We run visitor programmes in science museums. We need a small six-wheeled rover with a camera mast, which visitors send from a kiosk across an indoor yard of sand and rocks to examine stones.

1. Volume: 20 rovers a year.
2. Cost: at most 4,000 dollars each for material, pieces and assembly, with no more than 2,000 dollars of dedicated tooling in all.
3. With its head level and facing ahead, it fits a case of 380 x 380 x 400 mm inside. One person carries it: at most 7.5 kg.
4. At least 85 mm is free under the body. With any one wheel on a 50 mm block, the other five stay on the floor. It climbs a 15 degree ramp.
5. It drives at 30 to 50 mm/s, turns on the spot, and moves off straight sideways without dragging a wheel.
6. The camera looks from at least 280 mm above the floor: all round, straight up, and 45 degrees down. The rover measures distances from 0.2 to 1.5 m.
7. It lights stones with ultraviolet from the tubes that we stock: T5, 4 W, G5 caps, 136 mm long.
8. It works on the halls' 802.11b network, and stops within 0.2 s when commands cease.
9. It runs for ten hours on one charge. Floor staff change the battery without tools.
10. It survives visitors: a hand leaning with 100 N on the rear edge of its top; a sideways shove of 37 N taken by one wheel at the floor; and 8 N m by hand on whatever lets the wheels follow the ground, against its stop.
11. Indoors and dry, with sand and dust on the floor.

The designer's answer:

### What the yard and the visitors ask for

At a planned 6.8 kg the rover weighs 67 N, or 11 N a wheel if all six share it. A 15 degree ramp takes 67 x sin 15 = 17 N. The hands are the harder case: 100 N at the rear edge, centred 5 mm inside it and 160 mm behind the middle, pitches the body with 16 N m.

Twenty rovers a year and 2,000 dollars of tooling rule out moulds. Pieces must come from flat sheet, bar and catalogues.

### Choices that set the layout

| Question | Chosen | Rejected | Why it loses |
|---|---|---|---|
| Following the ground | Rocker and bogie each side | Six sprung wheels | To change an 11 N load by only half over 50 mm, a spring needs 0.11 N/mm, and sags 100 mm under the rover |
| Holding the body level | Three mitre gears inside | A rocking bar outside | Adds links and pinch points near the lid |
| Turning | Four steered corners, +-90 degrees | Skid steering | Cannot move sideways |
| Middle wheels | Undriven omni wheels | Plain wheels | Two would drag with about 2 x 11 x 0.8 = 18 N sideways |
| Mast | On the hinged lid | On the floor, through the lid | Takes floor from the boards, and stands in the way of the batteries |
| Body | One folded sheet | Moulded shell | Breaks the tooling limit |

### Six wheels, equal loads, one 50 mm block

Wheelbase is 250 mm and track 260 mm. The rocker shaft is at mid-length, 120 mm up. The bogie pivot is 63 mm ahead and 43 mm lower, so the bogie takes 125/188, two thirds, of a side's weight and splits it about evenly. Every wheel carries a third.

The block is worst under a middle wheel. The bogie tips 23.4 degrees one way and the rocker 6.5 the other, so their joint turns 30 degrees; its stop is at 35. Under a front wheel it turns 17 degrees of 27. Under a rear wheel it turns 15, and each rocker moves about 7.5 degrees of its 20 against the body.

### Where a leaning hand goes

The 16 N m reaches the ground as 8 N m in each rocker shaft. At the gears' mean radius of 10.2 mm that is 780 N a mesh, so I buy alloy steel gears with hardened teeth. The shafts are 42CrMo4: the 8 mm end sees 16 x 8,000 / (pi x 8³) = 80 MPa in torsion, before the pin hole's concentration.

The gear case would bend a 1.5 mm floor. A folded cover therefore ties its top to both walls, and floor and cover, 32.5 mm apart, take 16/0.0325 = 490 N each in their own planes.

The gears' spring pins swing in windows in this cover, whose ends stop the rockers: 8 N m at 17.8 mm along the pin is 450 N. A bogie forced up puts a flat on the rocker's nose against the corner block, about 14.5 mm above the pivot: 550 N over 21 mm², or 26 MPa. A milled core backs that wall.

### A corner that can be shoved

The steering axis passes through the tyre's middle. A 3 mm stainless angle runs from the steering shaft over the tyre and back into the hollow wheel. The motor's face is 2 mm from the tyre's middle, so the weight passes almost through the gearbox bearing.

37 N at the floor bends the 6 mm steering shaft with 37 x 75.5 = 2.8 N m at its lower bush: 134 MPa. Two bushes, 18 mm over their flanges, sit in one milled core, reamed in one pass. A folded block cannot hold a servo in line with them, so an Oldham disc joins servo and shaft, and the servo feels only torque.

### Four kinds of motor, need against supply

| Axis | Need | Available |
|---|---|---|
| Drive, 4 | Ramp: 17.3 N / 4 x 34 mm = 0.15 N m | 0.6 N m at 11 rpm |
| Steering, 4 | Standing tyre: 0.8 x 11 N x 8 mm = 0.07 N m | 0.18 rated, 0.55 N m stall |
| Pan | 0.5 kg on a 25 mm radius, friction 0.2: 0.02 N m | 0.3 rated, 0.9 N m stall |
| Tilt | 0.2 kg, at most 20 mm off its axis: 0.04 N m | 0.1 rated, 0.3 N m stall |

All six servos at stall draw 4 x 0.8 + 0.9 + 0.5 = 4.6 A from a 5 A converter.

### A head that looks all round without a slip ring

Half a turn either way sees everything, so slack cable does the work of a slip ring at far less cost. The leads lie in a bight beside the pan hub. A second loop behind the head winds onto its drum as it looks up. The head stands off to the right, so that the lens looks straight out from the pan axis and the rangefinder fits beside it.

### Ten hours under a lid that stays open

Four NiMH packs of 7.2 V and 3 Ah in series give 86 Wh, or 8.6 W for ten hours; two packs would last five. They lie strapped on a deck above the boards. Two captive thumb screws, the strap and one plug free them.

Lid and mast weigh about 1.2 kg, at most some 110 mm out from the hinge line, when fully open: 1.3 N m. Disc springs in the two hinges should give about 2 N m of friction, so no stay is needed.

### Sheet, bar and catalogue

| Pieces | Material | Process | What it asks of the shape |
|---|---|---|---|
| Box, rocker plates, outer bogie cheeks, corner blocks | 5052 | Laser, fold, anodise | Inside radii of 1.5 mm on the 1.5 mm sheet |
| Inner bogie cheeks | 6061 | Laser, anodise | Flat, so the stronger grade serves under the overhung omni wheel |
| Panels, mounts, head plates | Acetal | Laser, tap | Flat; threads in faces or edges |
| Lid, neck disc | ABS | Laser | Heat-set inserts |
| Head cover | ABS | Laser, form hot | One sheet rolled round a drum |
| Differential case, corner cores | 6061 | Mill | Bush seats reamed in line |
| Motor angles | 304 | Laser, fold | Relief where two bends meet |
| Rocker shafts, idler axle | 42CrMo4 | Turn, grind, nickel | Bought hardened and tempered |
| Wheels | Acetal | Turn, broach | Hollow, with a hexagon for the hub |

Servos, gearmotors, tyres, omni wheels, gears, bushes, camera, computer and lamp holders are bought.

### Leads, assembly and service

Leg leads leave each wall behind the rocker shaft, cross in ribbed tubing behind the rocker's knee, clear of the opening lid, and run inside the rocker. Each kind of plug fits only its own socket.

The box gets its panels, differential and boards first. The legs, built aside with their corners, go onto their shafts. Then come deck and batteries, and last the lid with its mast. Mast leads plug in on top of the deck, and a notch open to the front lets the deck lift out past their extensions. Steering servos unplug inside their blocks. Motor wires run unbroken to the controller, so a motor change means lifting the deck or soldering at the motor.

### Against the brief

| Target | Verdict |
|---|---|
| 20 a year; cost | Not costed. Served by laser-cut sheet, hobby servos, slack cable and no moulds; quotes must be summed against 4,000 dollars a rover and 2,000 of tooling |
| Case | Met: 332 x 340 x 360 mm |
| 7.5 kg | 6.8 kg estimated; to be weighed |
| 85 mm clearance | Met: 98 mm under the screw heads |
| 50 mm block | Met: 30 of 35 degrees at worst |
| 15 degree ramp | Torque met. Grip of 0.4 on the driven wheels, and holding without a brake, to be tested; if it rolls back, it needs one |
| Speed, turning | Met: pi x 68 x 11 / 60 = 39 mm/s; +-90 degrees of steering |
| Camera, distance | Met: 320 mm level, 295 mm looking 45 degrees down; +-180 pan, 90 up, 45 down; sensor rated 0.2 to 1.5 m |
| Ultraviolet tube | Fit met: 136 mm tube, holders 136.6 mm apart, 4 W driver. Buyer to say whether the stock is UV-A: UV-C tubes fit too, and harm eyes |
| Radio, stop | Plastic end panels and lid pass the signal; range and the 120 ms cut-off to be tested |
| Ten hours | To be tested: needs an average of 0.3 A or less, with no reserve for ageing cells. Computer, camera, rangefinder and lit lamp alone take 2.5 + 0.5 + 0.2 + 4 = 7.2 W of the 8.6, so the lamp's hours must be limited or the cells enlarged |
| Battery without tools | Met: two thumb screws, strap and plug, all by hand |
| 100 N lean | Lid about 11 MPa, where ABS yields near 40; gear teeth to be tested |
| 37 N shove | To be tested: the motor angle's relief is estimated at 190 MPa, close to yield, and the gearbox bearing takes 37 x 34 mm = 1.3 N m. The angle needs thicker sheet if it sets, and the motor a stronger bearing if that is over its maker's limit |
| 8 N m on a stop | About 450 to 550 N at the stops; to be tested. Outside its hub the gear pin bends with 450 N x 8.8 mm = 4 N m, some 800 MPa in hardened spring steel; if it sets, a solid pin must replace it |
| Sand and dust | To be tested: motors and steering are unsealed, a saving that may cost life; seals must be added where sand gets in |

design.py (build123d, millimetres) builds the pieces and their assembly, and ends with product, the parts list, where each made piece names the folder of its shop programs. Its other words: bodies: what moves as one, the first standing still; joins: how the copies of a body hold; joints: a tree, each at 0 in the pose drawn; stops: copies that meet at the end of a range; couples: gears, screws, belts and cables; rolls: how it runs on the floor; cables: drawn only; order: each copy with the way it comes from, and how far; show: about six seconds of the product at work; along: threaded on before the wire is fixed; yearly: how many are made in a year; spec: the ratings, loads, sizes and flows of such a product; drives: what moves each axis; tools: tool points with their payload. Part 1 of 4:

FILE: design.py
"""Personal Exploration Rover: six wheels on rocker-bogie legs, four steered corners and a pan-tilt camera head."""

import math

from build123d import *


# Main sizes: x forward, y to the rover's left, z up from the floor
WHEELBASE, TRACK, TYRE_D, OMNI_D = 250, 260, 68, 60
ROCKER_Z, BOGIE_Z, PAN_X, TILT_X, TILT_Z = 120, 77, 83, 111, 320
SHEET, BEND_R = 1.5, 1.5
FOLD = SHEET + BEND_R  # what a square bend takes off an outside size
RELIEF = 1  # between two bends that meet at a corner
PLATE, MID_PLATE, THIN_PLATE = 6, 5, 3  # acetal sheet
CLEAR = {2: 2.4, 3: 3.4, 4: 4.5, 5: 5.5, 6: 6.6}
PITCH = {2: 0.4, 2.5: 0.45, 3: 0.5, 4: 0.7, 5: 0.8, 6: 1}
SUNK_HEAD = 6.8  # countersink for ISO 10642 M3
CLINCH_HOLE = 4.2  # self-clinching M3 nuts and standoffs
SLIP, END_PLAY = 0.3, 0.5  # play of a tab in its slot, and of a journal along a stack of sheets
INSERT = {3: (4, 4), 4: (5, 5)}  # heat-set brass inserts: hole and length
WASHERS = {3: (3.2, 7, 0.5), 4: (4.3, 9, 0.8), 5: (5.3, 10, 1)}  # ISO 7089: bore, outside and thickness
LARGE_WASHERS = {3: (3.2, 9, 0.8), 4: (4.3, 12, 1), 5: (5.3, 15, 1), 6: (6.4, 18, 1.6)}  # ISO 7093
NUTS = {2: (4, 1.6), 4: (7, 3.2), 6: (10, 5.2)}  # ISO 4032: across the flats, and height
FLANGE_NUT_H, FLANGE_NUT_D, FLANGE_NUT_EDGE = 4.6, 10, 0.8  # serrated, M4: height, and the flange's diameter and edge
SERVO_SOCKET, RANGER_SOCKET, USB_SOCKET = (18, 10.5, 4), (13, 8, 4.8), (28, 16, 8)  # of the extension leads: length, width and height
SERVO_MOUTH, RANGER_MOUTH, USB_MOUTH = (12, 8, 2.8), (5, 6.9, 3.5), (9, 12.5, 5.1)  # for a servo's flat plug, a JST PH 3 plug and a USB A plug

# Electronics box
BOX_L, BOX_W, BOX_Z, BOX_TOP = 264, 155, 100, 199
FLOOR_Z, WALL_Y = BOX_Z + SHEET, BOX_W / 2 - SHEET  # inner faces
END_FLANGE, TOP_FLANGES = 13, (9.5, 21)  # the right one clears the hinges, and the left one carries the thumb screws
PANEL_SCREWS = [(s * y, z) for s in (-1, 1) for y, z in ((69, 120), (58, 108.5))]
BEARING_SCREWS, BRACE_SCREWS = [[(x, z) for x in (-14, 14)] for z in (127, 143.5)]
BEARING_W, BEARING_T, BEARING_DOWN, BEARING_THREAD = 40, 10, 12, 8
WALL_GROMMET, WALL_GROMMET_HOLE, WALL_GROMMET_BORE = (-31, 122), 16, 12  # the plugs of a leg's leads pass its bore
LEG_GROMMET_HOLE, LEG_GROMMET_BORE, CUT_OVER = 10, 7, 0.2  # a laser-cut hole for a grommet or plug is that much over size
LEDGE_X, LEDGE_Z, LEDGE_TAB, LEDGE_L, LEDGE_W = 55, 156, 12, 130, 12
DECK_Z, DECK_T, DECK_REAR, DECK_FRONT, DECK_W = LEDGE_Z + PLATE, 4, -121, 115, 147
DECK_TOP = DECK_Z + DECK_T
DECK_SCREWS = [(x, y) for x in (-LEDGE_X, LEDGE_X) for y in (-69, 69)]
DECK_NOTCH = (82, 30, 60)  # its rear, right and left edge; open to the front, so that the deck comes out past all leads
HEAD_SOCKETS = {"pan": (76.5, -48), "tilt": (87.5, -48), "rangefinder": (98.5, -48), "usb": (88, -2)}  # their mouths, on the deck
SWITCH_AT, SWITCH_CUT = (86, 148.5), (13, 19.2)  # in the left wall
PACK_L, PACK_W, PACK_H, PACKS, PACK_Y = 132, 47, 24, 4, -6  # six sub-C cells each
STRAP_W, STRAP_T = 20, 1
LEAD_Y, LEAD_TIE = 67.5, (72, 62.5)  # the battery lead runs beside the packs, and is tied to the deck
FUSE_X, FUSE_D, FUSE_L, PLUG_X, PLUG_L, PLUG_W, PLUG_H = -70, 10, 38, 5, 24, 12, 7

# Ultraviolet lamp: T5 tube with G5 caps
LAMP_X, LAMP_Z, LAMP_D, LAMP_L, LAMP_CAP, G5_PITCH, G5_PIN = 151, 179, 15.5, 136, 9, 4.75, 2.4
BRACKET_REAR, BRACKET_FRONT, BRACKET_Z = 114, 161, 161
BRACKET_SCREWS = [(119.5, 166), (119.5, 190)]
LAMP_PLATE_SCREWS = [(-69, 191), (69, 191)]
HOLDER_SCREW_Y, LAMP_WIRE_Y, LAMP_WIRE_Z, LAMP_WIRE_D = 59, 59, 167, 5

# Lid: corner circles (x, y, radius) of its left half, front to rear
LID_CORNERS = [(140, 65, 25), (50, 102, 38), (-145, 113, 20)]
LID_TOP, FILM_T, FILM_MARGIN, LID_HOLE = BOX_TOP + PLATE, 0.2, 7, 46
HINGE_X, HINGE_LEG, HINGE_D, HINGE_LAP, HINGE_PIN, HINGE_THREAD, HINGE_TIP = 105, 16, 6, 4, 3, 8, 0.8
HINGE_FOOT, HINGE_FOOT_T, HINGE_FLAT = 12, 1.5, 2.5
DISC_SPRINGS, DISC_SPRING, DISC_SPRING_CONE, DISC_SPRING_PRESS = 3, (3.2, 8, 0.5), 0.2, 0.15  # nested: 1070 N, and 1 N m of friction a hinge; the lid weighs 1.3 N m at most
HINGE_Y, HINGE_Z = -BOX_W / 2 - HINGE_LEG, BOX_TOP - HINGE_LEG
LID_SCREWS, LID_SCREW_L = [(s * HINGE_X, 91) for s in (-1, 1)], 6  # captive thumb screws under the left flange, a finger's room from wall and lamp bracket
KNOB_D, KNOB_H, FERRULE_HOLE, FERRULE_D, FERRULE_H = 12, 11, 5.6, 8, 7

# Differential: three mitre gears in a case on the floor
GEAR_M, GEAR_TEETH, GEAR_FACE, GEAR_FRONT, GEAR_BACK, GEAR_HUB, GEAR_BORE = 1.5, 16, 5, 9.2, 23.8, 18, 8
BACKLASH, GEAR_SHIM = 0.05, (GEAR_BORE, 14, 0.2)  # of each mesh, set by the DIN 988 shim that is picked for each gear
GEAR_PIN_AT, GEAR_PIN_D, GEAR_PIN_L = 19.5, 4, 30
ANVIL_HOLE, PLUG_HOLE = 10, 8  # under each pin, in the case and in the floor: an anvil backs the hub through them, and a punch drives the pin out
CASE_IN, CASE_WALL, CASE_REAR, CASE_REAR_WALL, CASE_TOP, CASE_FLOOR, CASE_R = 25, 9, -21, 6, 134, 2.5, 5.5
CASE_OUT = CASE_IN + CASE_WALL
CASE_SCREWS = [(x, s * (CASE_IN + CASE_WALL / 2)) for x in (-15, 10) for s in (-1, 1)]
CASE_THREAD, IDLER_T, IDLER_H, COVER_T, BRACE_TOP, ROCKER_SWING = 8, 10, 30, 2, 150, 20
IDLER_SCREWS = [(s * (CASE_IN + CASE_WALL / 2), z) for s in (-1, 1) for z in (-4, 4)]
CASE_BUSH, WALL_BUSH, STEER_BUSH = (8, 10, 5.5, 15), (10, 12, 10, 18), (6, 8, 4, 12)  # bore, outside, length, flange
IDLER_AXLE_D, IDLER_WASHER_T, AXLE_PRESS = 12, 1, 0.05
SHAFT_D, SHAFT_SQUARE, SHAFT_THREAD, RUNNING, LEAD_IN = 10, 7.5, 12, 0.04, 0.3  # RUNNING comes off every journal
COLLAR_D, COLLAR_T, COLLAR_ARM, SPACER_D = 20, 8, 10, 13

# Rocker: a band with two knees, about its pivot
ROCKER_W, ROCKER_H, KNEE_R = 22, 26, 25
REAR_KNEE, REAR_SLOPE, REAR_ARM = -29, 20, 81
FRONT_KNEE, FRONT_SLOPE = 27, 50
FRONT_ARM = (ROCKER_Z - BOGIE_Z) / math.sin(math.radians(FRONT_SLOPE))
BOGIE_X = FRONT_KNEE + FRONT_ARM * math.cos(math.radians(FRONT_SLOPE))
JOGGLE_AT, JOGGLE_ANGLE = 40, 30  # shallow enough for the brake's die
TOP_T, TOP_END, TOP_FLANGE_H, TOP_SCREW_DROP = 2, 39, 9.5, 5.5  # thick enough to be tapped M2
TOP_SCREWS_REAR, TOP_SCREWS_MID, TOP_SCREWS_FRONT = (13.5, 34), (-20, 11), (17.5, 33.5)
TOP_HOLES_REAR, TOP_HOLE_MID, TOP_HOLE_FRONT, TOP_HOLE_D = (14, 29), -14, 27, 9
TIE_X, TIE_HOLE = 18, 3.2  # the outer plate's two holes take the cable ties, and the inner plate's the collar's screws
NOSE_R, HEEL, LAND, LAND_BLEND = 10, 19, (11, 18), 24  # the nose's heel and land end the bogie's swing, flat on the block's floor and end wall
BOGIE_UP, BOGIE_DOWN = 27, 35  # down until the omni wheel is just under the rocker
SPOOL_D, SPOOL_SEAT, SPOOL_L, BOGIE_PIN_D, BOGIE_THREAD = 15, 11, 24.7, 8, 8

# Bogie
BOGIE_LEG_ANGLE, BOGIE_LEG_W, BRIDGE_R, BRIDGE_TAB, BRIDGE_SCREW_R = 60, 19, 33, 8.5, 27.5
BOGIE_TIP_R, BOGIE_BELLY, BOGIE_CREST, BOGIE_RISE = 6.5, (67, 62.5), 98, 31
OMNI_W, OMNI_GAP, OMNI_AXLE_D, ROLLER_AT, ROLLER_L, ROLLER_PIN, OMNI_THREAD = 43, 2.5, 8, 19.5, 32, 3, 11

# Corner block, about the steering axis with x toward the rover's end
BLOCK_IN, BLOCK_OUT, BLOCK_W, BLOCK_Z, BLOCK_SIDE, BLOCK_TAB = -50, 28, 25, 80, 25, 9
MOUNT_Z = BLOCK_Z + BLOCK_SIDE
SERVO_Z = MOUNT_Z + PLATE
BLOCK_SCREWS = [(-40, 97), (-27, 86.5), (-14, 97)]
WINDOW_AT, WINDOW_D, BLOCK_GROMMET_Z = (8, 94), 13, 90.5  # the grommet's bore stays under the rocker's top as the bogie rises
TAB_SCREWS = [(x, y) for x in (BLOCK_IN + 6, BLOCK_OUT - 6) for y in (-8, 8)]
STEER_PLATE_L, STEER_PLATE_W, STEER_PLATE_SCREW = 45, 24, 15
STEER_PLATE_Z = BLOCK_Z - PLATE
CORE_FRONT, CORE_CHEEKS, CORE_CHANNEL, CORE_PLAY, CORE_BOSS = 7, -10.5, 11, 0.1, 12  # the block's core, and where its cheeks end
CORE_H, CORE_FLOOR, CORE_NOSE, CORE_BOSS_Z = 19.5, 3, 5, (-7, 9)  # heights over the block's floor
STEER_SHAFT_D, STEER_COLLAR_D, STEER_SPIGOT, STEER_BLADE, STEER_CLIP, CLIP_GROOVE = 6, 12, 8, 3, 5, 0.8
COUPLER_D, COUPLER_SLOT, COUPLER_PLAY, COUPLER_FLOAT, HORN_ARMS = 18, 10, 0.06, 0.5, (17, 6)

# Servos: length, width, axis from the near end, case below and above the ears' seat, ear length and thickness, spline
STEER_SERVO = dict(length=42, width=20, axis=10, below=20.5, above=4.5, ears=56, ear_t=-2.5, spline=5.9)
PAN_SERVO = dict(length=39.5, width=20, axis=11, below=27, above=10, ears=53, ear_t=2.5, spline=5.9)
TILT_SERVO = dict(length=29, width=13, axis=7, below=20, above=4.5, ears=40, ear_t=2, spline=5)
SERVO_BOSS_H, SPLINE_H, SPLINE_TEETH, SPLINE_RIB = 2, 4, 25, (0.45, 0.28)  # hobby-servo spline of 25 teeth
STEER_EARS = [(x, y) for x in (13.5, -35.5) for y in (4.5, -4.5)]
STEER_SCREWS = STEER_EARS[::3]  # two, across the corners
PAN_EARS = [(x, y) for x in (15.25, -32.75) for y in (-5, 5)]  # standard servo pattern, 48 x 10
TILT_EARS = [(10, 0), (-25, 0)]
HORN_D, HORN_T, HORN_HUB, HORN_HUB_D, HORN_SEAT, HORN_SCREW = 18, 2, 4, 8, -0.5, 6.5

# Wheel drive, about the steering axis with y outward along the axle
AXLE_Z, TYRE_W, RIM_D, RIM_BORE, DOME_D, NOSE_D, WHEEL_NOSE, DOME_R = TYRE_D / 2, 25, 54, 49, 56, 21, 27, 42
STUD, STUD_H, STUDS, STUD_ROWS, TYRE_BORE = 2.4, 1.7, 36, 6, 52.5  # the tyre is stretched onto the rim
ANGLE_Z, ANGLE_W, ANGLE_OUT, ANGLE_KNEE, ANGLE_SLOPE, ANGLE_RUN = 69.5, 28, 10, -13.5, 28, 31
ANGLE_T, ANGLE_R, ANGLE_RELIEF = 3, 4, (2.5, 3)  # a stalled motor or a shove that tips the rover stresses the relief to 190 MPa
TONGUE, ANGLE_HOLE, ANGLE_TIE = (23, 45), (3, 14, 11), 11  # z of the tongue's edges; the wire hole's x, way down the slope and size
MOTOR_FACE, MOTOR_OFF, MOTOR_SCREW, MOTOR_D, GEARBOX_L, MOTOR_L = 2, 5, 10.5, 30, 16, 40
MOTOR_SHAFT, MOTOR_FLAT, MOTOR_SHAFT_L, MOTOR_BOSS = 5, 2, 14, 10
HUB_Y, HUB_D, HUB_BODY, HUB_HEX, HUB_L, HUB_SCREWS, HUB_THREAD = 7, 18, 13, 12, 19.5, (3, 7), 10.5

# Neck
NECK_D, NECK_WALL, NECK_H, NECK_WINDOW, NECK_WINDOW_R = 76, 1.5, 60, (14, 16, 15), 2  # the window at the back: width, height, its middle above the lid
DISC_Z = LID_TOP + NECK_H
POST_R, POST_ANGLES, POST_L, POST_SPACER = 31, (0, 120, 240), 78, 30
RING_Z = DISC_Z - POST_SPACER - MID_PLATE
POST_FOOT = RING_Z - NUTS[4][1] - LID_TOP - WASHERS[4][2]  # the spacer that stands on the lid
PAN_TURN = -90  # servo and ring stand across the neck, with the wires' slot at the back: half a turn of the head is half a wrap either way
RING_SLOT, RING_SLOT_D = ((0, -23), (9, -22)), 14
JOURNAL_D, PAN_FLANGE_D, PAN_FLANGE_T, PAN_STEM_D, PAN_SKIRT, THRUST_T, PAN_SCREW_R = 48, 53, 3, 21, 7.5, 0.5, 15
PAN_WIRE_R, PAN_WIRE_D, PAN_WIRE_EDGE = 17.3, 11, 0.3
PAN_HORN_Z = RING_Z + MID_PLATE + PAN_SERVO["above"] + SERVO_BOSS_H + SPLINE_H - HORN_SEAT
BASE_Z = DISC_Z + MID_PLATE + THRUST_T

# Head, about the tilt axis; it stands off to the right so that the lens lies over the pan axis
HEAD_R, HEAD_COVER_T, VISOR, WRAP = 38.5, 1, 56, 230
CHEEK_REAR, CHEEK_FRONT, CHEEK_LOW, CHEEK_KNEE = -67, 10, -52, -42
RIGHT_CHEEK_Y, LEFT_CHEEK_Y, LEFT_LAYERS = -60, 39, (4, 4, 2)  # inner faces; inner, middle and outer layer
BASE_SCREWS, BASE_TABS, BASE_TAB = (-49, -11), (-59, 0), 8
BASE_MID = BASE_Z + PLATE / 2 - TILT_Z
LAYER_SCREW_R, LAYER_SCREWS = 33, (0, 85)
RIGHT_SIDE_Y, LEFT_SIDE_Y, HEAD_COVER_Y = -49.5, 26, (-59, 38)  # inner faces; the cover's edges
VISOR_TABS, VISOR_TAB, HEAD_COVER_SCREWS = (13, 46), 6, (190, 305)
VISOR_HOOK, SIDE_HOLES = (5.5, 1.4), [(48, 32), (22, 32), (36, 7)]  # the front tab's hook: its reach and thickness
WIRE_SLOT, WIRE_TIE = (8, 236, 263), 6  # under the drum: half its width, and from and to round it; the tie's holes beside its end
BULKHEAD_X, BULKHEAD_H, BULKHEAD_SCREWS, BULKHEAD_TAB = 7.5, 64, (-26, 27), (14, 21)
WIRE_NOTCH, PLUG_WINDOW = (6, -26), (14.5, 24, -16, 7)  # in the camera plate: half its width, and its top; in the right side, for the rangefinder's plug
CAMERA_W, CAMERA_LOW, CAMERA_GAP, LENS_D, LENS_X = 50, -24, 4, 23, 36
CAMERA_SCREWS = [(-15, 14), (15, 14), (0, -19)]
RANGER_Y, RANGER_PITCH = -35, 37  # the ears of a GP2Y0A02 rangefinder
PIVOT_D, PIVOT_HEAD, PIVOT_HEAD_T = 8, 12, 2

# Boards on clinched standoffs: middle, length and width
STANDOFF_L, BOARD_T, BOARD_INSET = 8, 1.6, 4
BOARD_Z = BOX_Z + STANDOFF_L
POWER_BOARD, CONTROLLER, COMPUTER, LAMP_DRIVER = ((81, 18), 80, 104), ((-74, 34), 94, 78), ((-74, -41), 92, 62), ((84, -54), 64, 26)
POWER_SOCKETS = {"battery": (26, 46), "switch": (10, 46), "controller": (-34, 14), "computer": (-34, -10), "lamp": (-14, -46)}
CONTROLLER_SOCKETS = {
    "power": (41, -8), "serial": (-20, -33), "rangefinder": (-2, -33), "pan": (13, -33), "tilt": (28, -33),
    "steer 1": (41, 10), "steer 2": (41, 23), "steer 3": (27, 33), "steer 4": (14, 33),
    "motor 1": (2, 33), "motor 2": (-9, 33), "motor 3": (-20, 33), "motor 4": (-31, 33),
}
COMPUTER_SOCKETS = {"power": (38, 12), "serial": (27, 25), "usb": (38, -12)}
CARD_W, CARD_T, CARD_FRONT, CARD_REAR, CARD_Z = 42.8, 3.3, 18, -47, 3  # CompactFlash
SOCKET_Z = BOARD_Z + BOARD_T + 7  # mouth of a JST XH socket

ON_FLOOR, HANGING = (Align.CENTER, Align.CENTER, Align.MIN), (Align.CENTER, Align.CENTER, Align.MAX)


def sin(angle):
    return math.sin(math.radians(angle))


def cos(angle):
    return math.cos(math.radians(angle))


def tan(angle):
    return math.tan(math.radians(angle))


def polar(r, angle, about=(0, 0), across=0):
    """The point r along a direction and `across` to its left."""
    return about[0] + r * cos(angle) - across * sin(angle), about[1] + r * sin(angle) + across * cos(angle)


def outline(*corners):
    """A face through corners (x, y), or (x, y, radius) where they are rounded."""
    with BuildSketch() as face:
        Polygon(*[c[:2] for c in corners], align=None)
        for x, y, r in (c for c in corners if len(c) == 3):
            fillet(face.vertices().sort_by_distance((x, y, 0))[0], r)
    return face.sketch


def span(x0, x1, y0, y1, r=0):
    """A rectangle between four edges."""
    return outline(*[(x, y, r) if r else (x, y) for x, y in ((x0, y0), (x1, y0), (x1, y1), (x0, y1))])


def hull(*circles):
    """A face wrapped round circles (x, y, radius), anticlockwise; a radius of 0 is a sharp corner."""
    pairs = list(zip(circles, circles[1:] + circles[:1]))
    ways = [math.degrees(math.atan2(b[1] - a[1], b[0] - a[0]) + math.asin((a[2] - b[2]) / math.dist(a[:2], b[:2]))) for a, b in pairs]
    with BuildSketch() as face:
        with BuildLine():
            for (a, b), way, after in zip(pairs, ways, ways[1:] + ways[:1]):
                Line(polar(a[2], way - 90, a), polar(b[2], way - 90, b))
                if b[2]:
                    CenterArc(b[:2], b[2], way - 90, (after - way) % 360)
        make_face()
    return face.sketch


def fold(plane, start, end, angle, radius=BEND_R, thickness=SHEET):
    """Bends the sheet that lies on `plane` at its edge from start to end, upward if the angle is positive.
    Gives the plane of the next flange: origin at start, x along the edge, y onward (to the edge's left)."""
    a, b = plane.from_local_coords(start), plane.from_local_coords(end)
    edge = Plane(a, (b - a).normalized(), plane.z_dir)
    axis = Axis(a + edge.z_dir * (radius + thickness if angle > 0 else -radius), edge.x_dir if angle > 0 else -edge.x_dir)
    cut = Face(Wire.make_polygon([a, b, b + edge.z_dir * thickness, a + edge.z_dir * thickness]))
    revolve(cut, axis, abs(angle))
    return Plane(Vector(Vertex(a).rotate(axis, abs(angle))), edge.x_dir, edge.z_dir.rotate(axis, abs(angle)))


def flange(plane, face, thickness=SHEET):
    """Adds flat sheet on a plane."""
    extrude(plane * face, thickness, dir=plane.z_dir)


def at(point, z_dir=(0, 0, 1), x_dir=None):
    """A place with its z axis along z_dir."""
    return Plane(origin=point, x_dir=x_dir, z_dir=z_dir).location


def drill(d, depth, *places):
    """Holes that go down the z axis of each place."""
    with Locations(*places):
        Cylinder(d / 2, depth, align=HANGING, mode=Mode.SUBTRACT)


def tap(d, depth, *places):
    """Blind tapped holes, drilled three pitches deeper than the thread."""
    drill(d, depth, *places)
    drill(d - PITCH[d], depth + 3 * PITCH[d], *places)


def holes(d, points):
    """Round holes in the sketch that is being drawn."""
    with Locations(*[p[:2] for p in points]):
        Circle(d / 2, mode=Mode.SUBTRACT)


def rim_edges(part, z, r):
    """The circular edges of that radius at that height."""
    return part.edges().filter_by(GeomType.CIRCLE).filter_by(lambda e: abs(e.radius - r) < 1e-3 and abs(e.arc_center.Z - z) < 1e-3)


def board_holes(board, about=(0, 0)):
    _, length, width = board
    return [(about[0] + i * (length / 2 - BOARD_INSET), about[1] + j * (width / 2 - BOARD_INSET)) for i in (-1, 1) for j in (-1, 1)]


STANDOFFS = [p for board in (POWER_BOARD, CONTROLLER, COMPUTER, LAMP_DRIVER) for p in board_holes(board, board[0])]
POSTS = [polar(POST_R, a) for a in POST_ANGLES]
GEAR_PINS = [(0, s * GEAR_PIN_AT) for s in (-1, 1)]
PAN_SCREWS = [polar(PAN_SCREW_R, a) for a in (0, 120, 240)]
STRAP_X = DECK_REAR + PACKS * PACK_W


# ---- Electronics box ----

def make_box():
    """One folded sheet: floor, side walls with outward top flanges, and a mitred frame at each end."""
    x, y, wall = BOX_L / 2 - FOLD, BOX_W / 2 - FOLD, BOX_TOP - BOX_Z - 2 * FOLD
    reach, mitre = END_FLANGE - FOLD, END_FLANGE - FOLD - RELIEF / 2
    long, wide, high = 2 * (x - RELIEF), 2 * (y - RELIEF), wall - 2 * RELIEF
    with BuildPart() as box:
        with BuildSketch():
            Rectangle(2 * x, wide)
            Rectangle(long, 2 * y)
            holes(CLINCH_HOLE, STANDOFFS)
            holes(CLEAR[3], CASE_SCREWS)
            holes(PLUG_HOLE + CUT_OVER / 2, GEAR_PINS)
        extrude(amount=SHEET)
        for s, lip in zip((-1, 1), TOP_FLANGES):
            end = fold(Plane.XY, (s * x, s * wide / 2), (s * x, -s * wide / 2), 90)
            flange(end, outline((0, 0), (wide, 0), (wide, RELIEF / 2), (wide - mitre, reach), (mitre, reach), (0, RELIEF / 2)))
            side = fold(Plane.XY, (-s * long / 2, s * y), (s * long / 2, s * y), 90)
            flange(side, span(0, long, 0, wall))
            flange(side, span(-RELIEF, long + RELIEF, RELIEF, wall - RELIEF))
            top = fold(side, (0, wall), (long, wall), -90)
            flange(top, outline((0, 0), (long, 0), (long, lip - BEND_R, 2), (0, lip - BEND_R, 2)))
            post = fold(side, (-RELIEF, RELIEF), (-RELIEF, wall - RELIEF), 90)
            flange(post, outline((0, 0), (high, 0), (high, reach), (mitre, reach), (0, RELIEF / 2)))
            post = fold(side, (long + RELIEF, wall - RELIEF), (long + RELIEF, RELIEF), 90)
            flange(post, outline((0, 0), (high, 0), (high, RELIEF / 2), (high - mitre, reach), (0, reach)))
        walls = Plane.XZ.shift_origin((0, 0, -BOX_Z))
        with BuildSketch(walls):  # alike in both walls
            for d, points in ((WALL_BUSH[1] + SLIP, [(0, ROCKER_Z)]), (CLEAR[3], BEARING_SCREWS + BRACE_SCREWS), (WALL_GROMMET_HOLE + CUT_OVER, [WALL_GROMMET]), (CLINCH_HOLE, BRACKET_SCREWS)):
                with Locations(*points):
                    Circle(d / 2)
            with Locations(*[(s * LEDGE_X, LEDGE_Z + PLATE / 2) for s in (-1, 1)]):
                Rectangle(LEDGE_TAB + SLIP, PLATE + SLIP)
        extrude(amount=BOX_W / 2, both=True, mode=Mode.SUBTRACT)
        with BuildSketch(walls):
            with Locations(SWITCH_AT):
                Rectangle(*SWITCH_CUT)
        extrude(amount=-BOX_W / 2, mode=Mode.SUBTRACT)
        drill(FERRULE_HOLE, SHEET, *[(x, y, BOX_TOP - BOX_Z) for x, y in LID_SCREWS])
        drill(CLEAR[3], SHEET, *[at((s * HINGE_X, -BOX_W / 2, HINGE_Z - BOX_Z), (0, -1, 0)) for s in (-1, 1)])
        drill(CLEAR[3], SHEET, *[at((s * BOX_L / 2, y, z - BOX_Z), (s, 0, 0)) for s in (-1, 1) for y, z in PANEL_SCREWS + LAMP_PLATE_SCREWS * (s > 0)])
    return box.part


def make_rear_panel(front=False):
    """Plastic, to let the radio through."""
    with BuildPart() as panel:
        with BuildSketch():
            add(span(FOLD - BOX_W / 2, BOX_W / 2 - FOLD, BOX_Z + FOLD, BOX_TOP - SLIP, 2))
            holes(3, PANEL_SCREWS + LAMP_PLATE_SCREWS * front)
            if front:
                holes(LAMP_WIRE_D, [(s * LAMP_WIRE_Y, LAMP_WIRE_Z) for s in (-1, 1)])
        extrude(amount=PLATE)
    return panel.part


def make_front_panel():
    return make_rear_panel(front=True)


def make_lamp_plate():
    with BuildPart() as plate:
        with BuildSketch():
            add(span(SLIP - BOX_W / 2, BOX_W / 2 - SLIP, BRACKET_Z + 1, BOX_TOP - SLIP, 1))
            holes(CLEAR[3], LAMP_PLATE_SCREWS)
            holes(3, [(s * HOLDER_SCREW_Y, LAMP_Z) for s in (-1, 1)])
            holes(LAMP_WIRE_D, [(s * LAMP_WIRE_Y, LAMP_WIRE_Z) for s in (-1, 1)])
        extrude(amount=PLATE)
    return plate.part


def make_lamp_bracket():
    top, clear = BOX_TOP - FOLD, BOX_L / 2 - 2
    with BuildPart() as bracket:
        with BuildSketch():
            add(outline((BRACKET_REAR, BRACKET_Z, 3), (BRACKET_FRONT, BRACKET_Z, 8), (BRACKET_FRONT, BOX_TOP - SLIP), (clear, BOX_TOP - SLIP), (clear, top), (BRACKET_REAR, top)))
            holes(CLEAR[3], BRACKET_SCREWS)
        extrude(amount=THIN_PLATE)
    return bracket.part


def make_ledge():
    """Carries the deck. It is screwed down on the bearing block, and its two tabs show in the wall."""
    with BuildPart() as ledge:
        with BuildSketch():
            add(span(-LEDGE_L / 2, LEDGE_L / 2, -LEDGE_W, 0, 1))
            for s in (-1, 1):
                add(span(s * LEDGE_X - LEDGE_TAB / 2, s * LEDGE_X + LEDGE_TAB / 2, 0, SHEET))
            holes(3, [(x, y - WALL_Y) for x, y in DECK_SCREWS if y > 0])
        extrude(amount=PLATE)
        with Locations((0, -BEARING_T / 2, PLATE)):
            CounterSinkHole(CLEAR[3] / 2, SUNK_HEAD / 2, counter_sink_angle=90)
    return ledge.part


def make_deck():
    """The clear plate between boards and batteries."""
    with BuildPart() as deck:
        with BuildSketch():
            add(span(DECK_REAR, DECK_FRONT, -DECK_W / 2, DECK_W / 2, 4))
            add(span(DECK_NOTCH[0], 2 * DECK_FRONT, *DECK_NOTCH[1:], 5), mode=Mode.SUBTRACT)
            holes(TIE_HOLE, [LEAD_TIE])
            with Locations((STRAP_X + 1.5, PACK_Y)):
                SlotOverall(STRAP_W + 6, 3, rotation=90, mode=Mode.SUBTRACT)
        extrude(amount=DECK_T)
        with Locations(*[(x, y, DECK_T) for x, y in DECK_SCREWS]):
            CounterSinkHole(CLEAR[3] / 2, SUNK_HEAD / 2, counter_sink_angle=90)
    return deck.part


def make_bearing_block():
    """Seats a rocker shaft's outer bush behind the wall, and carries a ledge"""
    with BuildPart() as block:
        with BuildSketch():
            add(span(-BEARING_W / 2, BEARING_W / 2, -BEARING_DOWN, LEDGE_Z - ROCKER_Z))
            holes(WALL_BUSH[1], [(0, 0)])
            holes(3, [(x, z - ROCKER_Z) for x, z in BEARING_SCREWS])
            holes(CLEAR[3], [(x, z - ROCKER_Z) for x, z in BRACE_SCREWS])
        extrude(amount=BEARING_T)
        tap(3, BEARING_THREAD, at((0, LEDGE_Z - ROCKER_Z, BEARING_T / 2), (0, 1, 0)))
    return block.part


def make_board(board):
    _, length, width = board
    with BuildPart() as bare:
        with BuildSketch():
            Rectangle(length, width)
            holes(3.2, board_holes(board))
        extrude(amount=BOARD_T)
    return bare.part


def make_power_board():
    return make_board(POWER_BOARD)


def make_controller_board():
    return make_board(CONTROLLER)


# ---- Differential ----

def make_differential_case():
    """Open toward the idler's plate. The origin lies under the gears' apex."""
    high, axis = CASE_TOP - FLOOR_Z, ROCKER_Z - FLOOR_Z
    inner = CASE_REAR + CASE_REAR_WALL
    with BuildPart() as case:
        with BuildSketch():
            add(outline((CASE_REAR, -CASE_OUT, 3), (CASE_IN, -CASE_OUT), (CASE_IN, CASE_OUT), (CASE_REAR, CASE_OUT, 3)))
        extrude(amount=high)
        with BuildSketch(Plane.XY.offset(CASE_FLOOR)):
            add(outline((inner, -CASE_IN, CASE_R), (CASE_IN, -CASE_IN), (CASE_IN, CASE_IN), (inner, CASE_IN, CASE_R)))
        extrude(amount=high, mode=Mode.SUBTRACT)
        drill(CASE_BUSH[1], 2 * CASE_OUT, at((0, CASE_OUT, axis), (0, 1, 0)))
        drill(GEAR_BORE, CASE_REAR_WALL, at((CASE_REAR, 0, axis), (-1, 0, 0)))
        drill(ANVIL_HOLE, CASE_FLOOR, *[(x, y, CASE_FLOOR) for x, y in GEAR_PINS])
        tap(3, CASE_THREAD, *[(x, y, high) for x, y in CASE_SCREWS], *[at((x, y, 0), (0, 0, -1)) for x, y in CASE_SCREWS])
        tap(3, CASE_THREAD, *[at((CASE_IN, y, axis + z), (1, 0, 0)) for y, z in IDLER_SCREWS])
    return case.part


def make_idler_plate():
    top = CASE_TOP - ROCKER_Z
    with BuildPart() as plate:
        with BuildSketch():
            add(span(-CASE_OUT, CASE_OUT, top - IDLER_H, top))
            holes(GEAR_BORE, [(0, 0)])
            holes(CLEAR[3], IDLER_SCREWS)
        extrude(amount=IDLER_T)
    return plate.part


AXLE_SEAT, AXLE_SHOULDER, AXLE_END = CASE_REAR + CASE_REAR_WALL, GEAR_FRONT - 0.2, CASE_IN + IDLER_T


def make_idler_axle():
    """Pressed into the case's rear wall and borne by the idler's plate, so that it is held at both ends. z runs forward from the gears' apex."""
    spigot, journal, body = (GEAR_BORE + AXLE_PRESS) / 2, (GEAR_BORE - RUNNING) / 2, IDLER_AXLE_D / 2
    with BuildPart() as axle:
        with BuildSketch(Plane.XZ):
            Polygon((0, CASE_REAR), (spigot, CASE_REAR), (spigot, AXLE_SEAT), (body, AXLE_SEAT), (body, AXLE_SHOULDER), (journal, AXLE_SHOULDER), (journal, AXLE_END), (0, AXLE_END), align=None)
        revolve(axis=Axis.Z)
        chamfer(rim_edges(axle, CASE_REAR, spigot) + rim_edges(axle, AXLE_END, journal), LEAD_IN)
    return axle.part


def make_differential_cover():
    """Braces the case's top against both bearing blocks, so that floor and cover take the body's pitch in their own planes.
    The gears' pins swing in its windows, whose ends stop the rockers."""
    reach = (CASE_TOP + COVER_T - ROCKER_Z) * tan(ROCKER_SWING) + GEAR_PIN_D / 2 / cos(ROCKER_SWING)
    x, front, wing, high = -CASE_REAR, CASE_IN + IDLER_T, WALL_Y - BEARING_T - 2 * COVER_T, BRACE_TOP - CASE_TOP - 2 * COVER_T
    with BuildPart() as cover:
        with BuildSketch():
            add(outline((-x, -wing), (x, -wing), (x, -CASE_OUT, 5), (front, -CASE_OUT, 3), (front, CASE_OUT, 3), (x, CASE_OUT, 5), (x, wing), (-x, wing)))
            holes(CLEAR[3], CASE_SCREWS)
            with Locations(*GEAR_PINS):
                RectangleRounded(2 * reach, GEAR_PIN_D + 3, 1, mode=Mode.SUBTRACT)
        extrude(amount=COVER_T)
        for s in (-1, 1):
            upright = fold(Plane.XY, (-s * x, s * wing), (s * x, s * wing), 90, COVER_T, COVER_T)
            flange(upright, outline((0, 0), (2 * x, 0), (2 * x, high, 2), (0, high, 2)), COVER_T)
        drill(CLINCH_HOLE, 2 * WALL_Y, *[at((x, WALL_Y, z - CASE_TOP), (0, 1, 0)) for x, z in BRACE_SCREWS])
    return cover.part


SHAFT_START, SHAFT_STEP = GEAR_FRONT + 1, CASE_OUT + 1 + BACKLASH  # from the rover's middle
SHAFT_FLAT_AT, SHAFT_END = TRACK / 2 - ROCKER_W / 2 - COLLAR_T, TRACK / 2 + ROCKER_W / 2 - END_PLAY


def make_rocker_shaft():
    """Pinned to its gear at the inner end; a square drives the rocker's collar. z runs outward from the rover's middle."""
    outer, inner = (SHAFT_D - RUNNING) / 2, (GEAR_BORE - RUNNING) / 2
    with BuildPart() as shaft:
        with BuildSketch(Plane.XZ):
            Polygon((0, SHAFT_START), (inner, SHAFT_START), (inner, SHAFT_STEP), (outer, SHAFT_STEP), (outer, SHAFT_END), (0, SHAFT_END), align=None)
        revolve(axis=Axis.Z)
        chamfer(rim_edges(shaft, SHAFT_START, inner) + rim_edges(shaft, SHAFT_END, outer) + rim_edges(shaft, SHAFT_STEP, outer), LEAD_IN)
        with BuildSketch(Plane.XY.offset(SHAFT_FLAT_AT)):
            Rectangle(2 * SHAFT_D, 2 * SHAFT_D)
            Rectangle(SHAFT_SQUARE - RUNNING, SHAFT_SQUARE - RUNNING, mode=Mode.SUBTRACT)
        extrude(amount=SHAFT_END, mode=Mode.SUBTRACT)
        tap(5, SHAFT_THREAD, (0, 0, SHAFT_END))
        drill(GEAR_PIN_D, SHAFT_D, at((0, outer, GEAR_PIN_AT), (0, 1, 0)))
    return shaft.part


# ---- Rockers ----

def shaft_seat():
    """The hole that centres a plate on the rocker shaft's square; the torque goes by the collar."""
    with BuildSketch() as seat:
        Circle(SHAFT_D / 2 + 0.1)
        Rectangle(SHAFT_SQUARE + 0.2, SHAFT_SQUARE + 0.2, mode=Mode.INTERSECT)
    return seat.sketch


def rear_arm(s, up=0):
    return polar(s, 180 + REAR_SLOPE, (REAR_KNEE, 0), -up)


def front_arm(s, up=0):
    return polar(s, -FRONT_SLOPE, (FRONT_KNEE, 0), up)


NOSE = front_arm(FRONT_ARM)
BLOCK_GAP = WHEELBASE / 2 + BLOCK_IN - BOGIE_X  # bogie pivot to the corner block's end wall
TOP_SCREW_UP = ROCKER_H / 2 - TOP_SCREW_DROP
TOP_SCREWS = [*(rear_arm(s, TOP_SCREW_UP) for s in TOP_SCREWS_REAR), *((x, TOP_SCREW_UP) for x in TOP_SCREWS_MID), *(front_arm(s, TOP_SCREW_UP) for s in TOP_SCREWS_FRONT)]


def make_rocker_plate_right():
    """The right-hand plate of either rocker. Its tail is joggled out to the corner block's width."""
    h, floor = ROCKER_H / 2, BLOCK_Z - BOGIE_Z
    rear, front = h * tan(REAR_SLOPE / 2), h * tan(FRONT_SLOPE / 2)
    step = (BLOCK_W - ROCKER_W) / 2 + SHEET
    ramp = (step - (2 * BEND_R + SHEET) * (1 - cos(JOGGLE_ANGLE))) / sin(JOGGLE_ANGLE)
    tail = REAR_ARM - JOGGLE_AT - (2 * BEND_R + SHEET) * sin(JOGGLE_ANGLE) - ramp * cos(JOGGLE_ANGLE)
    with BuildPart() as plate:
        with BuildSketch():
            add(outline(
                rear_arm(JOGGLE_AT, h), rear_arm(JOGGLE_AT, -h), (REAR_KNEE + rear, -h, KNEE_R - h), (FRONT_KNEE - front, -h, KNEE_R - h),
                (*front_arm(FRONT_ARM + 7, -h), 10), polar(HEEL, -BOGIE_DOWN, NOSE, floor - 1.5), polar(HEEL, -BOGIE_DOWN, NOSE, floor),
                polar(NOSE_R - 0.5, -BOGIE_DOWN, NOSE, floor), polar(NOSE_R, 30, NOSE), *(polar(BLOCK_GAP, BOGIE_UP, NOSE, up) for up in LAND),
                front_arm(FRONT_ARM - LAND_BLEND, h), (FRONT_KNEE + front, h, KNEE_R + h), (REAR_KNEE - rear, h, KNEE_R + h)))
            add(shaft_seat(), mode=Mode.SUBTRACT)
            holes(SPOOL_SEAT, [NOSE])
            holes(CLEAR[2], TOP_SCREWS)
            holes(TIE_HOLE, [(-TIE_X, 0), (TIE_X, 0)])
        extrude(amount=SHEET)
        rising = fold(Plane.XY, rear_arm(JOGGLE_AT, -h), rear_arm(JOGGLE_AT, h), JOGGLE_ANGLE)
        flange(rising, span(0, ROCKER_H, 0, ramp))
        outer = fold(rising, (0, ramp), (ROCKER_H, ramp), -JOGGLE_ANGLE)
        flange(outer, hull((0, 0, 0), (ROCKER_H, 0, 0), (h, tail, h)))
        drill(CLEAR[3], SHEET, *[(-WHEELBASE / 2 - x, z - ROCKER_Z, step + SHEET) for x, z in BLOCK_SCREWS])
    return plate.part


def make_rocker_plate_left():
    with BuildPart() as plate:
        add(mirror(make_rocker_plate_right(), Plane.XY, mode=Mode.PRIVATE))
    return plate.part


def make_rocker_top():
    """A perforated strip, rolled over both knees, with a flange down each side of its three flats. Origin on the rocker's pivot."""
    wide, radius = ROCKER_W - 2 * SHEET, KNEE_R + ROCKER_H / 2 - TOP_T
    web, curve, notch, skirt = wide / 2 - 2 * TOP_T, wide / 2 - 1, TOP_T, TOP_FLANGE_H - 2 * TOP_T
    rear, front = KNEE_R * tan(REAR_SLOPE / 2), KNEE_R * tan(FRONT_SLOPE / 2)
    middle = Plane.XY.offset(ROCKER_H / 2 - TOP_T)

    def channel(plane, length, closed):
        """One flat, from y = 0 onward and centred on x = curve; `closed` if a curve follows it too."""
        end = length - notch * closed
        flange(plane, span(curve - web + 0.8, curve + web - 0.8, 0, length), TOP_T)
        flange(plane, span(curve - web, curve + web, notch, end), TOP_T)
        for a, b in (((curve - web, notch), (curve - web, end)), ((curve + web, end), (curve + web, notch))):
            side = fold(plane, a, b, -90, TOP_T, TOP_T)
            flange(side, outline((0, 0), (end - notch, 0), (end - notch, skirt, 1), (0, skirt, 1)), TOP_T)

    with BuildPart() as top:
        channel(Plane(middle.from_local_coords((REAR_KNEE + rear, curve)), (0, -1, 0), (0, 0, 1)), FRONT_KNEE - front - REAR_KNEE - rear, True)
        channel(fold(middle, (FRONT_KNEE - front, curve), (FRONT_KNEE - front, -curve), -FRONT_SLOPE, radius, TOP_T), TOP_END - front, False)
        channel(fold(middle, (REAR_KNEE + rear, -curve), (REAR_KNEE + rear, curve), -REAR_SLOPE, radius, TOP_T), TOP_END - rear, False)
        drill(2, wide, *[at((x, wide / 2, z), (0, 1, 0)) for x, z in TOP_SCREWS])
        drill(SPACER_D + 1, wide, at((0, wide / 2, 0), (0, 1, 0)))
        drill(LEG_GROMMET_HOLE, TOP_T, (0, 0, ROCKER_H / 2))
        drill(TOP_HOLE_D, TOP_T, (TOP_HOLE_MID, 0, ROCKER_H / 2))
        for x, z in [rear_arm(s, ROCKER_H / 2) for s in TOP_HOLES_REAR]:
            drill(TOP_HOLE_D, TOP_T, at((x, 0, z), (-sin(REAR_SLOPE), 0, cos(REAR_SLOPE))))
        x, z = front_arm(TOP_HOLE_FRONT, ROCKER_H / 2)
        drill(TOP_HOLE_D, TOP_T, at((x, 0, z), (sin(FRONT_SLOPE), 0, cos(FRONT_SLOPE))))
    return top.part


def make_rocker_collar():
    """The rocker's hub: broached to the shaft's square and locked on it by a set screw, with two arms that are screwed to the inner plate."""
    with BuildPart() as collar:
        with BuildSketch() as face:
            Circle(COLLAR_D / 2)
            SlotCenterToCenter(2 * TIE_X, COLLAR_ARM)
            fillet(face.vertices().filter_by(lambda v: abs(math.hypot(v.X, v.Y) - COLLAR_D / 2) < 1e-3), 3)
            Rectangle(SHAFT_SQUARE, SHAFT_SQUARE, mode=Mode.SUBTRACT)
            holes(3, [(-TIE_X, 0), (TIE_X, 0)])
        extrude(amount=COLLAR_T)
        drill(4, COLLAR_D / 2, at((0, COLLAR_D / 2, COLLAR_T / 2), (0, 1, 0)))
    return collar.part


def make_rocker_spacer():
    """Takes the end screw's clamping force between the plates"""
    with BuildPart() as spacer:
        Cylinder(SPACER_D / 2, ROCKER_W - 2 * SHEET, align=ON_FLOOR)
        chamfer(spacer.edges().filter_by(GeomType.CIRCLE), LEAD_IN)
        Hole((SHAFT_D + SLIP) / 2)
    return spacer.part


def make_bogie_bearing():
    """An acetal spool between the rocker's plates; its ends take the bogie's side thrust"""
    with BuildPart() as spool:
        Cylinder((SPOOL_SEAT - RUNNING) / 2, SPOOL_L)
        chamfer(spool.edges().filter_by(GeomType.CIRCLE), LEAD_IN)
        Cylinder(SPOOL_D / 2, ROCKER_W - 2 * SHEET)
        Hole(BOGIE_PIN_D / 2)
    return spool.part


def make_bogie_pin():
    with BuildPart() as pin:
        Cylinder((BOGIE_PIN_D - 2 * RUNNING) / 2, BLOCK_W)
        chamfer(pin.edges().filter_by(GeomType.CIRCLE), LEAD_IN)
        tap(4, BOGIE_THREAD, (0, 0, BLOCK_W / 2), at((0, 0, -BLOCK_W / 2), (0, 0, -1)))
    return pin.part


# ---- Bogies: drawn in the rover's own x and z ----

def bogie_leg(r, across=0):
    return polar(r, BOGIE_LEG_ANGLE, (0, OMNI_D / 2), across)


BOGIE_SCREWS = [(WHEELBASE / 2 + x, z) for x, z in BLOCK_SCREWS]
BRIDGE_SCREWS = [bogie_leg(BRIDGE_SCREW_R, a) for a in (-5, 5)]


def bogie_cheek(foot):
    """A cheek's outline, with its leg cut off `foot` from the omni wheel's axle."""
    (tip_x, tip_z), (belly_x, belly_z), half = BOGIE_SCREWS[-1], BOGIE_BELLY, BOGIE_LEG_W / 2
    crest = tip_z + BOGIE_TIP_R
    instep = (belly_z - OMNI_D / 2 + half * cos(BOGIE_LEG_ANGLE)) / sin(BOGIE_LEG_ANGLE)
    with BuildSketch() as cheek:
        add(outline(bogie_leg(foot, half), bogie_leg(foot, -half), (*bogie_leg(instep, -half), 5), (belly_x, belly_z, 15),
                    (tip_x + BOGIE_TIP_R / tan(BOGIE_RISE / 2), crest, BOGIE_TIP_R), (BOGIE_CREST, crest, 25), (*bogie_leg(54, half), 25)))
        holes(CLEAR[3], BOGIE_SCREWS)
        holes(CLEAR[4], [(BOGIE_X, BOGIE_Z)])
    return cheek.sketch


def make_bogie_cheek_right():
    """The right bogie's outer cheek, folded across the omni wheel to a tab on the inner cheek."""
    foot, half, bridge = BRIDGE_R + FOLD, BOGIE_LEG_W / 2, BLOCK_W - BEND_R - FOLD
    with BuildPart() as cheek:
        flange(Plane.XY, bogie_cheek(foot))
        across = fold(Plane.XY, bogie_leg(foot, -half), bogie_leg(foot, half), -90)
        flange(across, span(0, BOGIE_LEG_W, 0, bridge))
        tab = fold(across, (0, bridge), (BOGIE_LEG_W, bridge), 90)
        flange(tab, outline((0, 0), (BOGIE_LEG_W, 0), (BOGIE_LEG_W, BRIDGE_TAB, 2), (0, BRIDGE_TAB, 2)))
        drill(CLEAR[2], SHEET, *[(x, z, SHEET - BLOCK_W) for x, z in BRIDGE_SCREWS])
    return cheek.part


def make_bogie_cheek_left():
    with BuildPart() as cheek:
        add(mirror(make_bogie_cheek_right(), Plane.XY, mode=Mode.PRIVATE))
    return cheek.part


def make_bogie_inner_cheek():
    """Runs on down to carry the omni wheel's axle."""
    with BuildPart() as cheek:
        with BuildSketch():
            add(bogie_cheek(0))
            with Locations(bogie_leg(0)):
                Circle(BOGIE_LEG_W / 2)
            holes(CLEAR[5], [bogie_leg(0)])
            holes(CLEAR[2], BRIDGE_SCREWS)
        extrude(amount=SHEET)
    return cheek.part


OMNI_AXLE_L, OMNI_COLLAR_D, OMNI_COLLAR_T = OMNI_GAP + OMNI_W + 0.3, OMNI_AXLE_D + 4, OMNI_GAP - 0.1


def make_omni_axle():
    journal = (OMNI_AXLE_D - RUNNING) / 2
    with BuildPart() as axle:
        Cylinder(OMNI_COLLAR_D / 2, OMNI_COLLAR_T, align=ON_FLOOR)
        Cylinder(journal, OMNI_AXLE_L, align=ON_FLOOR)
        chamfer(rim_edges(axle, OMNI_AXLE_L, journal), LEAD_IN)
        tap(5, OMNI_THREAD, (0, 0, OMNI_AXLE_L), at((0, 0, 0), (0, 0, -1)))
    return axle.part

# ---- Corners ----

def make_corner_block():
    """A folded box. Its end walls turn in over the servo mount, which is screwed up against them."""
    x0, x1, y = BLOCK_IN + FOLD, BLOCK_OUT - FOLD, BLOCK_W / 2 - FOLD
    long, wide = x1 - x0 - 2 * RELIEF, 2 * (y - RELIEF)
    side_h, end_h, lap = BLOCK_SIDE - FOLD - SLIP, SERVO_Z - BLOCK_Z - FOLD - BEND_R, FOLD + RELIEF
    with BuildPart() as block:
        with BuildSketch():
            add(span(x0, x1, -wide / 2, wide / 2))
            add(span(x0 + RELIEF, x1 - RELIEF, -y, y))
            holes(CORE_BOSS + SLIP, [(0, 0)])
            holes(CLEAR[3], [(-STEER_PLATE_SCREW, 0), (STEER_PLATE_SCREW, 0)])
        extrude(amount=SHEET)
        for s, start, finish, x in ((1, x0 + RELIEF, x1 - RELIEF, x1), (-1, x1 - RELIEF, x0 + RELIEF, x0)):
            side, past = fold(Plane.XY, (start, s * y), (finish, s * y), 90), RELIEF + BEND_R - 0.4
            flange(side, outline((0, 0), (long, 0), (long, 0.8), (long + past, 0.8), (long + past, side_h), (-past, side_h), (-past, 0.8), (0, 0.8)))
            end = fold(Plane.XY, (x, s * wide / 2), (x, -s * wide / 2), 90)
            flange(end, outline((0, 0), (wide, 0), (wide, 0.8), (wide + lap, 0.8), (wide + lap, end_h), (-lap, end_h), (-lap, 0.8), (0, 0.8)))
            tab = fold(end, (-lap, end_h), (wide + lap, end_h), 90)
            flange(tab, outline((0, 0), (BLOCK_W, 0), (BLOCK_W, BLOCK_TAB - FOLD, 1), (0, BLOCK_TAB - FOLD, 1)))
        drill(CLEAR[3], BLOCK_W, *[at((x, BLOCK_W / 2, z - BLOCK_Z), (0, 1, 0)) for x, z in BLOCK_SCREWS])
        drill(WINDOW_D, BLOCK_W, at((WINDOW_AT[0], BLOCK_W / 2, WINDOW_AT[1] - BLOCK_Z), (0, 1, 0)))
        drill(LEG_GROMMET_HOLE, SHEET, at((BLOCK_IN, 0, BLOCK_GROMMET_Z - BLOCK_Z), (-1, 0, 0)))
        drill(CLEAR[2], SHEET, *[(x, y, SERVO_Z + SHEET - BLOCK_Z) for x, y in TAB_SCREWS])
    return block.part


CORE_Z, CORE_REAR, CORE_W = BLOCK_Z + SHEET, BLOCK_IN + SHEET + CORE_PLAY, BLOCK_W - 2 * SHEET - CORE_PLAY
CORE_STEP, CORE_RECESS, CORE_R = BEND_R + 0.2, 9, 3.2  # the foot clears the block's bends, and the recess its grommet
CORE_FOOT = (CORE_REAR + 2 * CORE_STEP, CORE_FRONT, CORE_STEP - CORE_W / 2, CORE_W / 2 - CORE_STEP)


def make_corner_core():
    """Its cheeks are tapped for the leg's six screws and back the block's end wall, and the wires run between them.
    Its boss holds the steering shaft's two bushes, 18 over their flanges, which take the wheel's whole tilting moment"""
    low, high = CORE_BOSS_Z
    with BuildPart() as core:
        with BuildSketch():
            add(span(*CORE_FOOT))
        extrude(amount=CORE_STEP)
        with BuildSketch(Plane.XY.offset(CORE_STEP)):
            add(span(CORE_REAR, CORE_FRONT, -CORE_W / 2, CORE_W / 2))
            with Locations((CORE_REAR, 0)):
                SlotCenterToCenter(CORE_RECESS, 2 * CORE_R, rotation=90, mode=Mode.SUBTRACT)
        extrude(amount=CORE_H - CORE_STEP)
        with BuildSketch(Plane.XY.offset(CORE_NOSE)):
            add(span(CORE_CHEEKS, CORE_FRONT, -CORE_W / 2, CORE_W / 2))
            add(span(CORE_REAR, CORE_CHEEKS, -CORE_CHANNEL / 2, CORE_CHANNEL / 2))
        extrude(amount=CORE_H, mode=Mode.SUBTRACT)
        with BuildSketch(Plane.XY.offset(CORE_FLOOR)):
            add(span(2 * CORE_REAR, CORE_CHEEKS, -CORE_CHANNEL / 2, CORE_CHANNEL / 2, CORE_R))
        extrude(amount=CORE_H, mode=Mode.SUBTRACT)
        with Locations((0, 0, low)):
            Cylinder(CORE_BOSS / 2, high - low, align=ON_FLOOR)
        drill(STEER_BUSH[1], high - low, (0, 0, high))
        drill(CLEAR[3], CORE_FLOOR, (-STEER_PLATE_SCREW, 0, CORE_FLOOR))
        drill(3, CORE_W, *[at((x, CORE_W / 2, z - CORE_Z), (0, 1, 0)) for x, z in BLOCK_SCREWS])
    return core.part


def servo_window(servo):
    return span(servo["axis"] - servo["length"] - SLIP, servo["axis"] + SLIP, -servo["width"] / 2 - SLIP, servo["width"] / 2 + SLIP)


def make_servo_mount():
    with BuildPart() as mount:
        with BuildSketch():
            add(span(BLOCK_IN + FOLD, BLOCK_OUT - FOLD, -BLOCK_W / 2, BLOCK_W / 2))
            add(servo_window(STEER_SERVO), mode=Mode.SUBTRACT)
            holes(2, TAB_SCREWS)
            holes(3, STEER_SCREWS)
        extrude(amount=PLATE)
    return mount.part


def make_steering_plate():
    """Shields the core's boss and its lower bush under the block, and takes the screw that draws the core down."""
    with BuildPart() as plate:
        with BuildSketch():
            RectangleRounded(STEER_PLATE_L, STEER_PLATE_W, 6)
            holes(CORE_BOSS + SLIP, [(0, 0)])
            holes(3, [(-STEER_PLATE_SCREW, 0), (STEER_PLATE_SCREW, 0)])
        extrude(amount=PLATE)
    return plate.part


STEER_HORN_Z = SERVO_Z - STEER_SERVO["above"] - SERVO_BOSS_H - SPLINE_H + HORN_SEAT  # the top of its arms
COUPLER_Z = STEER_HORN_Z - COUPLER_FLOAT - PLATE
STEER_COLLAR_TOP, STEER_GROOVE = CORE_Z + CORE_BOSS_Z[0] - 1 - ANGLE_Z, CORE_Z + CORE_BOSS_Z[1] + 1 + SLIP - ANGLE_Z
STEER_BLADE_AT, STEER_TOP = COUPLER_Z - ANGLE_Z, STEER_HORN_Z - HORN_T - END_PLAY - ANGLE_Z


def make_steering_shaft():
    """Plug-welded into the motor angle from below. Its collar puts the rover's weight on the lower bush, and its end is a blade for the coupler"""
    r = (STEER_SHAFT_D - RUNNING) / 2
    with BuildPart() as shaft:
        with BuildSketch(Plane.XZ):
            Polygon((0, 0), (STEER_SPIGOT / 2 - 0.05, 0), (STEER_SPIGOT / 2 - 0.05, ANGLE_T), (STEER_COLLAR_D / 2, ANGLE_T), (STEER_COLLAR_D / 2, STEER_COLLAR_TOP),
                    (r, STEER_COLLAR_TOP), (r, STEER_TOP - LEAD_IN), (r - LEAD_IN, STEER_TOP), (0, STEER_TOP), align=None)
            add(span(STEER_CLIP / 2, r, STEER_GROOVE, STEER_GROOVE + CLIP_GROOVE), mode=Mode.SUBTRACT)  # DIN 6799 size 5
        revolve(axis=Axis.Z)
        with BuildSketch(Plane.XY.offset(STEER_BLADE_AT)):
            Rectangle(STEER_COLLAR_D, STEER_COLLAR_D)
            Rectangle(STEER_BLADE - COUPLER_PLAY, STEER_COLLAR_D, mode=Mode.SUBTRACT)
        extrude(amount=STEER_TOP, mode=Mode.SUBTRACT)
    return shaft.part


def make_coupler_lower():
    """The disc of an Oldham coupling: it slides one way on the shaft's blade, and the servo's horn slides the other way in its groove,
    so that the servo feels nothing but torque"""
    with BuildPart() as disc:
        with BuildSketch():
            Circle(COUPLER_D / 2)
            SlotOverall(COUPLER_SLOT, STEER_BLADE, rotation=90, mode=Mode.SUBTRACT)
        extrude(amount=PLATE)
        with Locations((0, 0, PLATE)):
            Box(COUPLER_D, HORN_ARMS[1] + COUPLER_PLAY, HORN_T, align=HANGING, mode=Mode.SUBTRACT)
    return disc.part


def make_motor_angle():
    """Runs in from over the tyre, down a slope, and back into the hollow wheel, where it holds the gearmotor's face."""
    half, low, high = ANGLE_W / 2, TONGUE[0] - ANGLE_Z, TONGUE[1] - ANGLE_Z
    clear, neck, motor_z = -TYRE_W / 2 - 3, MOTOR_FACE - ANGLE_R, AXLE_Z + MOTOR_OFF - ANGLE_Z
    stock, (step, relief) = (ANGLE_R, ANGLE_T), ANGLE_RELIEF  # the relief lies between the first two bends
    with BuildPart() as angle:
        with BuildSketch():
            add(outline((step - half, ANGLE_KNEE), (half, ANGLE_KNEE), (half, ANGLE_OUT, 8), (step - half, ANGLE_OUT, 8)))
            holes(STEER_SPIGOT, [(0, 0)])
        extrude(amount=ANGLE_T)
        slope = fold(Plane.XY, (half, ANGLE_KNEE), (step - half, ANGLE_KNEE), -ANGLE_SLOPE, *stock)
        with BuildSketch(mode=Mode.PRIVATE) as roof:
            add(outline((0, 0), (ANGLE_W - step, 0), (ANGLE_W - step, relief, step - 0.1), (ANGLE_W, relief), (ANGLE_W, ANGLE_RUN), (0, ANGLE_RUN, 24)))
            holes(ANGLE_HOLE[2], [(half - ANGLE_HOLE[0], ANGLE_HOLE[1])])
            holes(3, [(half + 6, ANGLE_RUN - 7)])
        flange(slope, roof.sketch, ANGLE_T)
        side = fold(slope, (ANGLE_W, ANGLE_RUN), (ANGLE_W, relief), -90, *stock)

        def on_side(y, z):
            return tuple(side.to_local_coords(Vector(0, y, z)))[:2]

        with BuildSketch(mode=Mode.PRIVATE) as web:
            add(outline((0, 0), (ANGLE_RUN - relief, 0), (ANGLE_RUN - relief, 2), (*on_side(clear, high), 3), on_side(neck, high), on_side(neck, low), (*on_side(-24, low), 14), (0, 4)))
            holes(3, [on_side(-27, 47 - ANGLE_Z)])
        flange(side, web.sketch, ANGLE_T)
        face = fold(side, on_side(neck, low), on_side(neck, high), -90, *stock)

        def on_face(x, z):
            return tuple(face.to_local_coords(Vector(x, 0, z)))[:2]

        with BuildSketch(mode=Mode.PRIVATE) as seat:
            add(span(0, high - low, 0, half))
            with Locations(on_face(0, motor_z)):
                Circle(MOTOR_D / 2 - 0.5)
            holes(MOTOR_BOSS + 0.3, [on_face(0, AXLE_Z - ANGLE_Z)])
            holes(CLEAR[3], [on_face(s * MOTOR_SCREW, motor_z) for s in (-1, 1)])
        flange(face, seat.sketch, ANGLE_T)
    return angle.part


def make_wheel_hub():
    """Two set screws grip the motor shaft's flat; the hexagon drives the wheel."""
    with BuildPart() as hub:
        Cylinder(HUB_D / 2, HUB_BODY, align=ON_FLOOR)
        chamfer(rim_edges(hub, 0, HUB_D / 2), LEAD_IN)
        with BuildSketch(Plane.XY.offset(HUB_BODY)):
            RegularPolygon((HUB_HEX - SLIP / 2) / 2, 6, major_radius=False)
        extrude(amount=HUB_L - HUB_BODY)
        drill(MOTOR_SHAFT, HUB_L, (0, 0, HUB_L))
        drill(6, HUB_THREAD, (0, 0, HUB_L))
        drill(3, HUB_D / 2, *[at((HUB_D / 2, 0, z), (1, 0, 0)) for z in HUB_SCREWS])
    return hub.part


WHEEL_SEAT = HUB_Y + HUB_BODY
WHEEL_ROOM = [(RIM_BORE / 2, -TYRE_W / 2), (RIM_BORE / 2, 10), (HUB_D / 2 + 4, WHEEL_SEAT)]
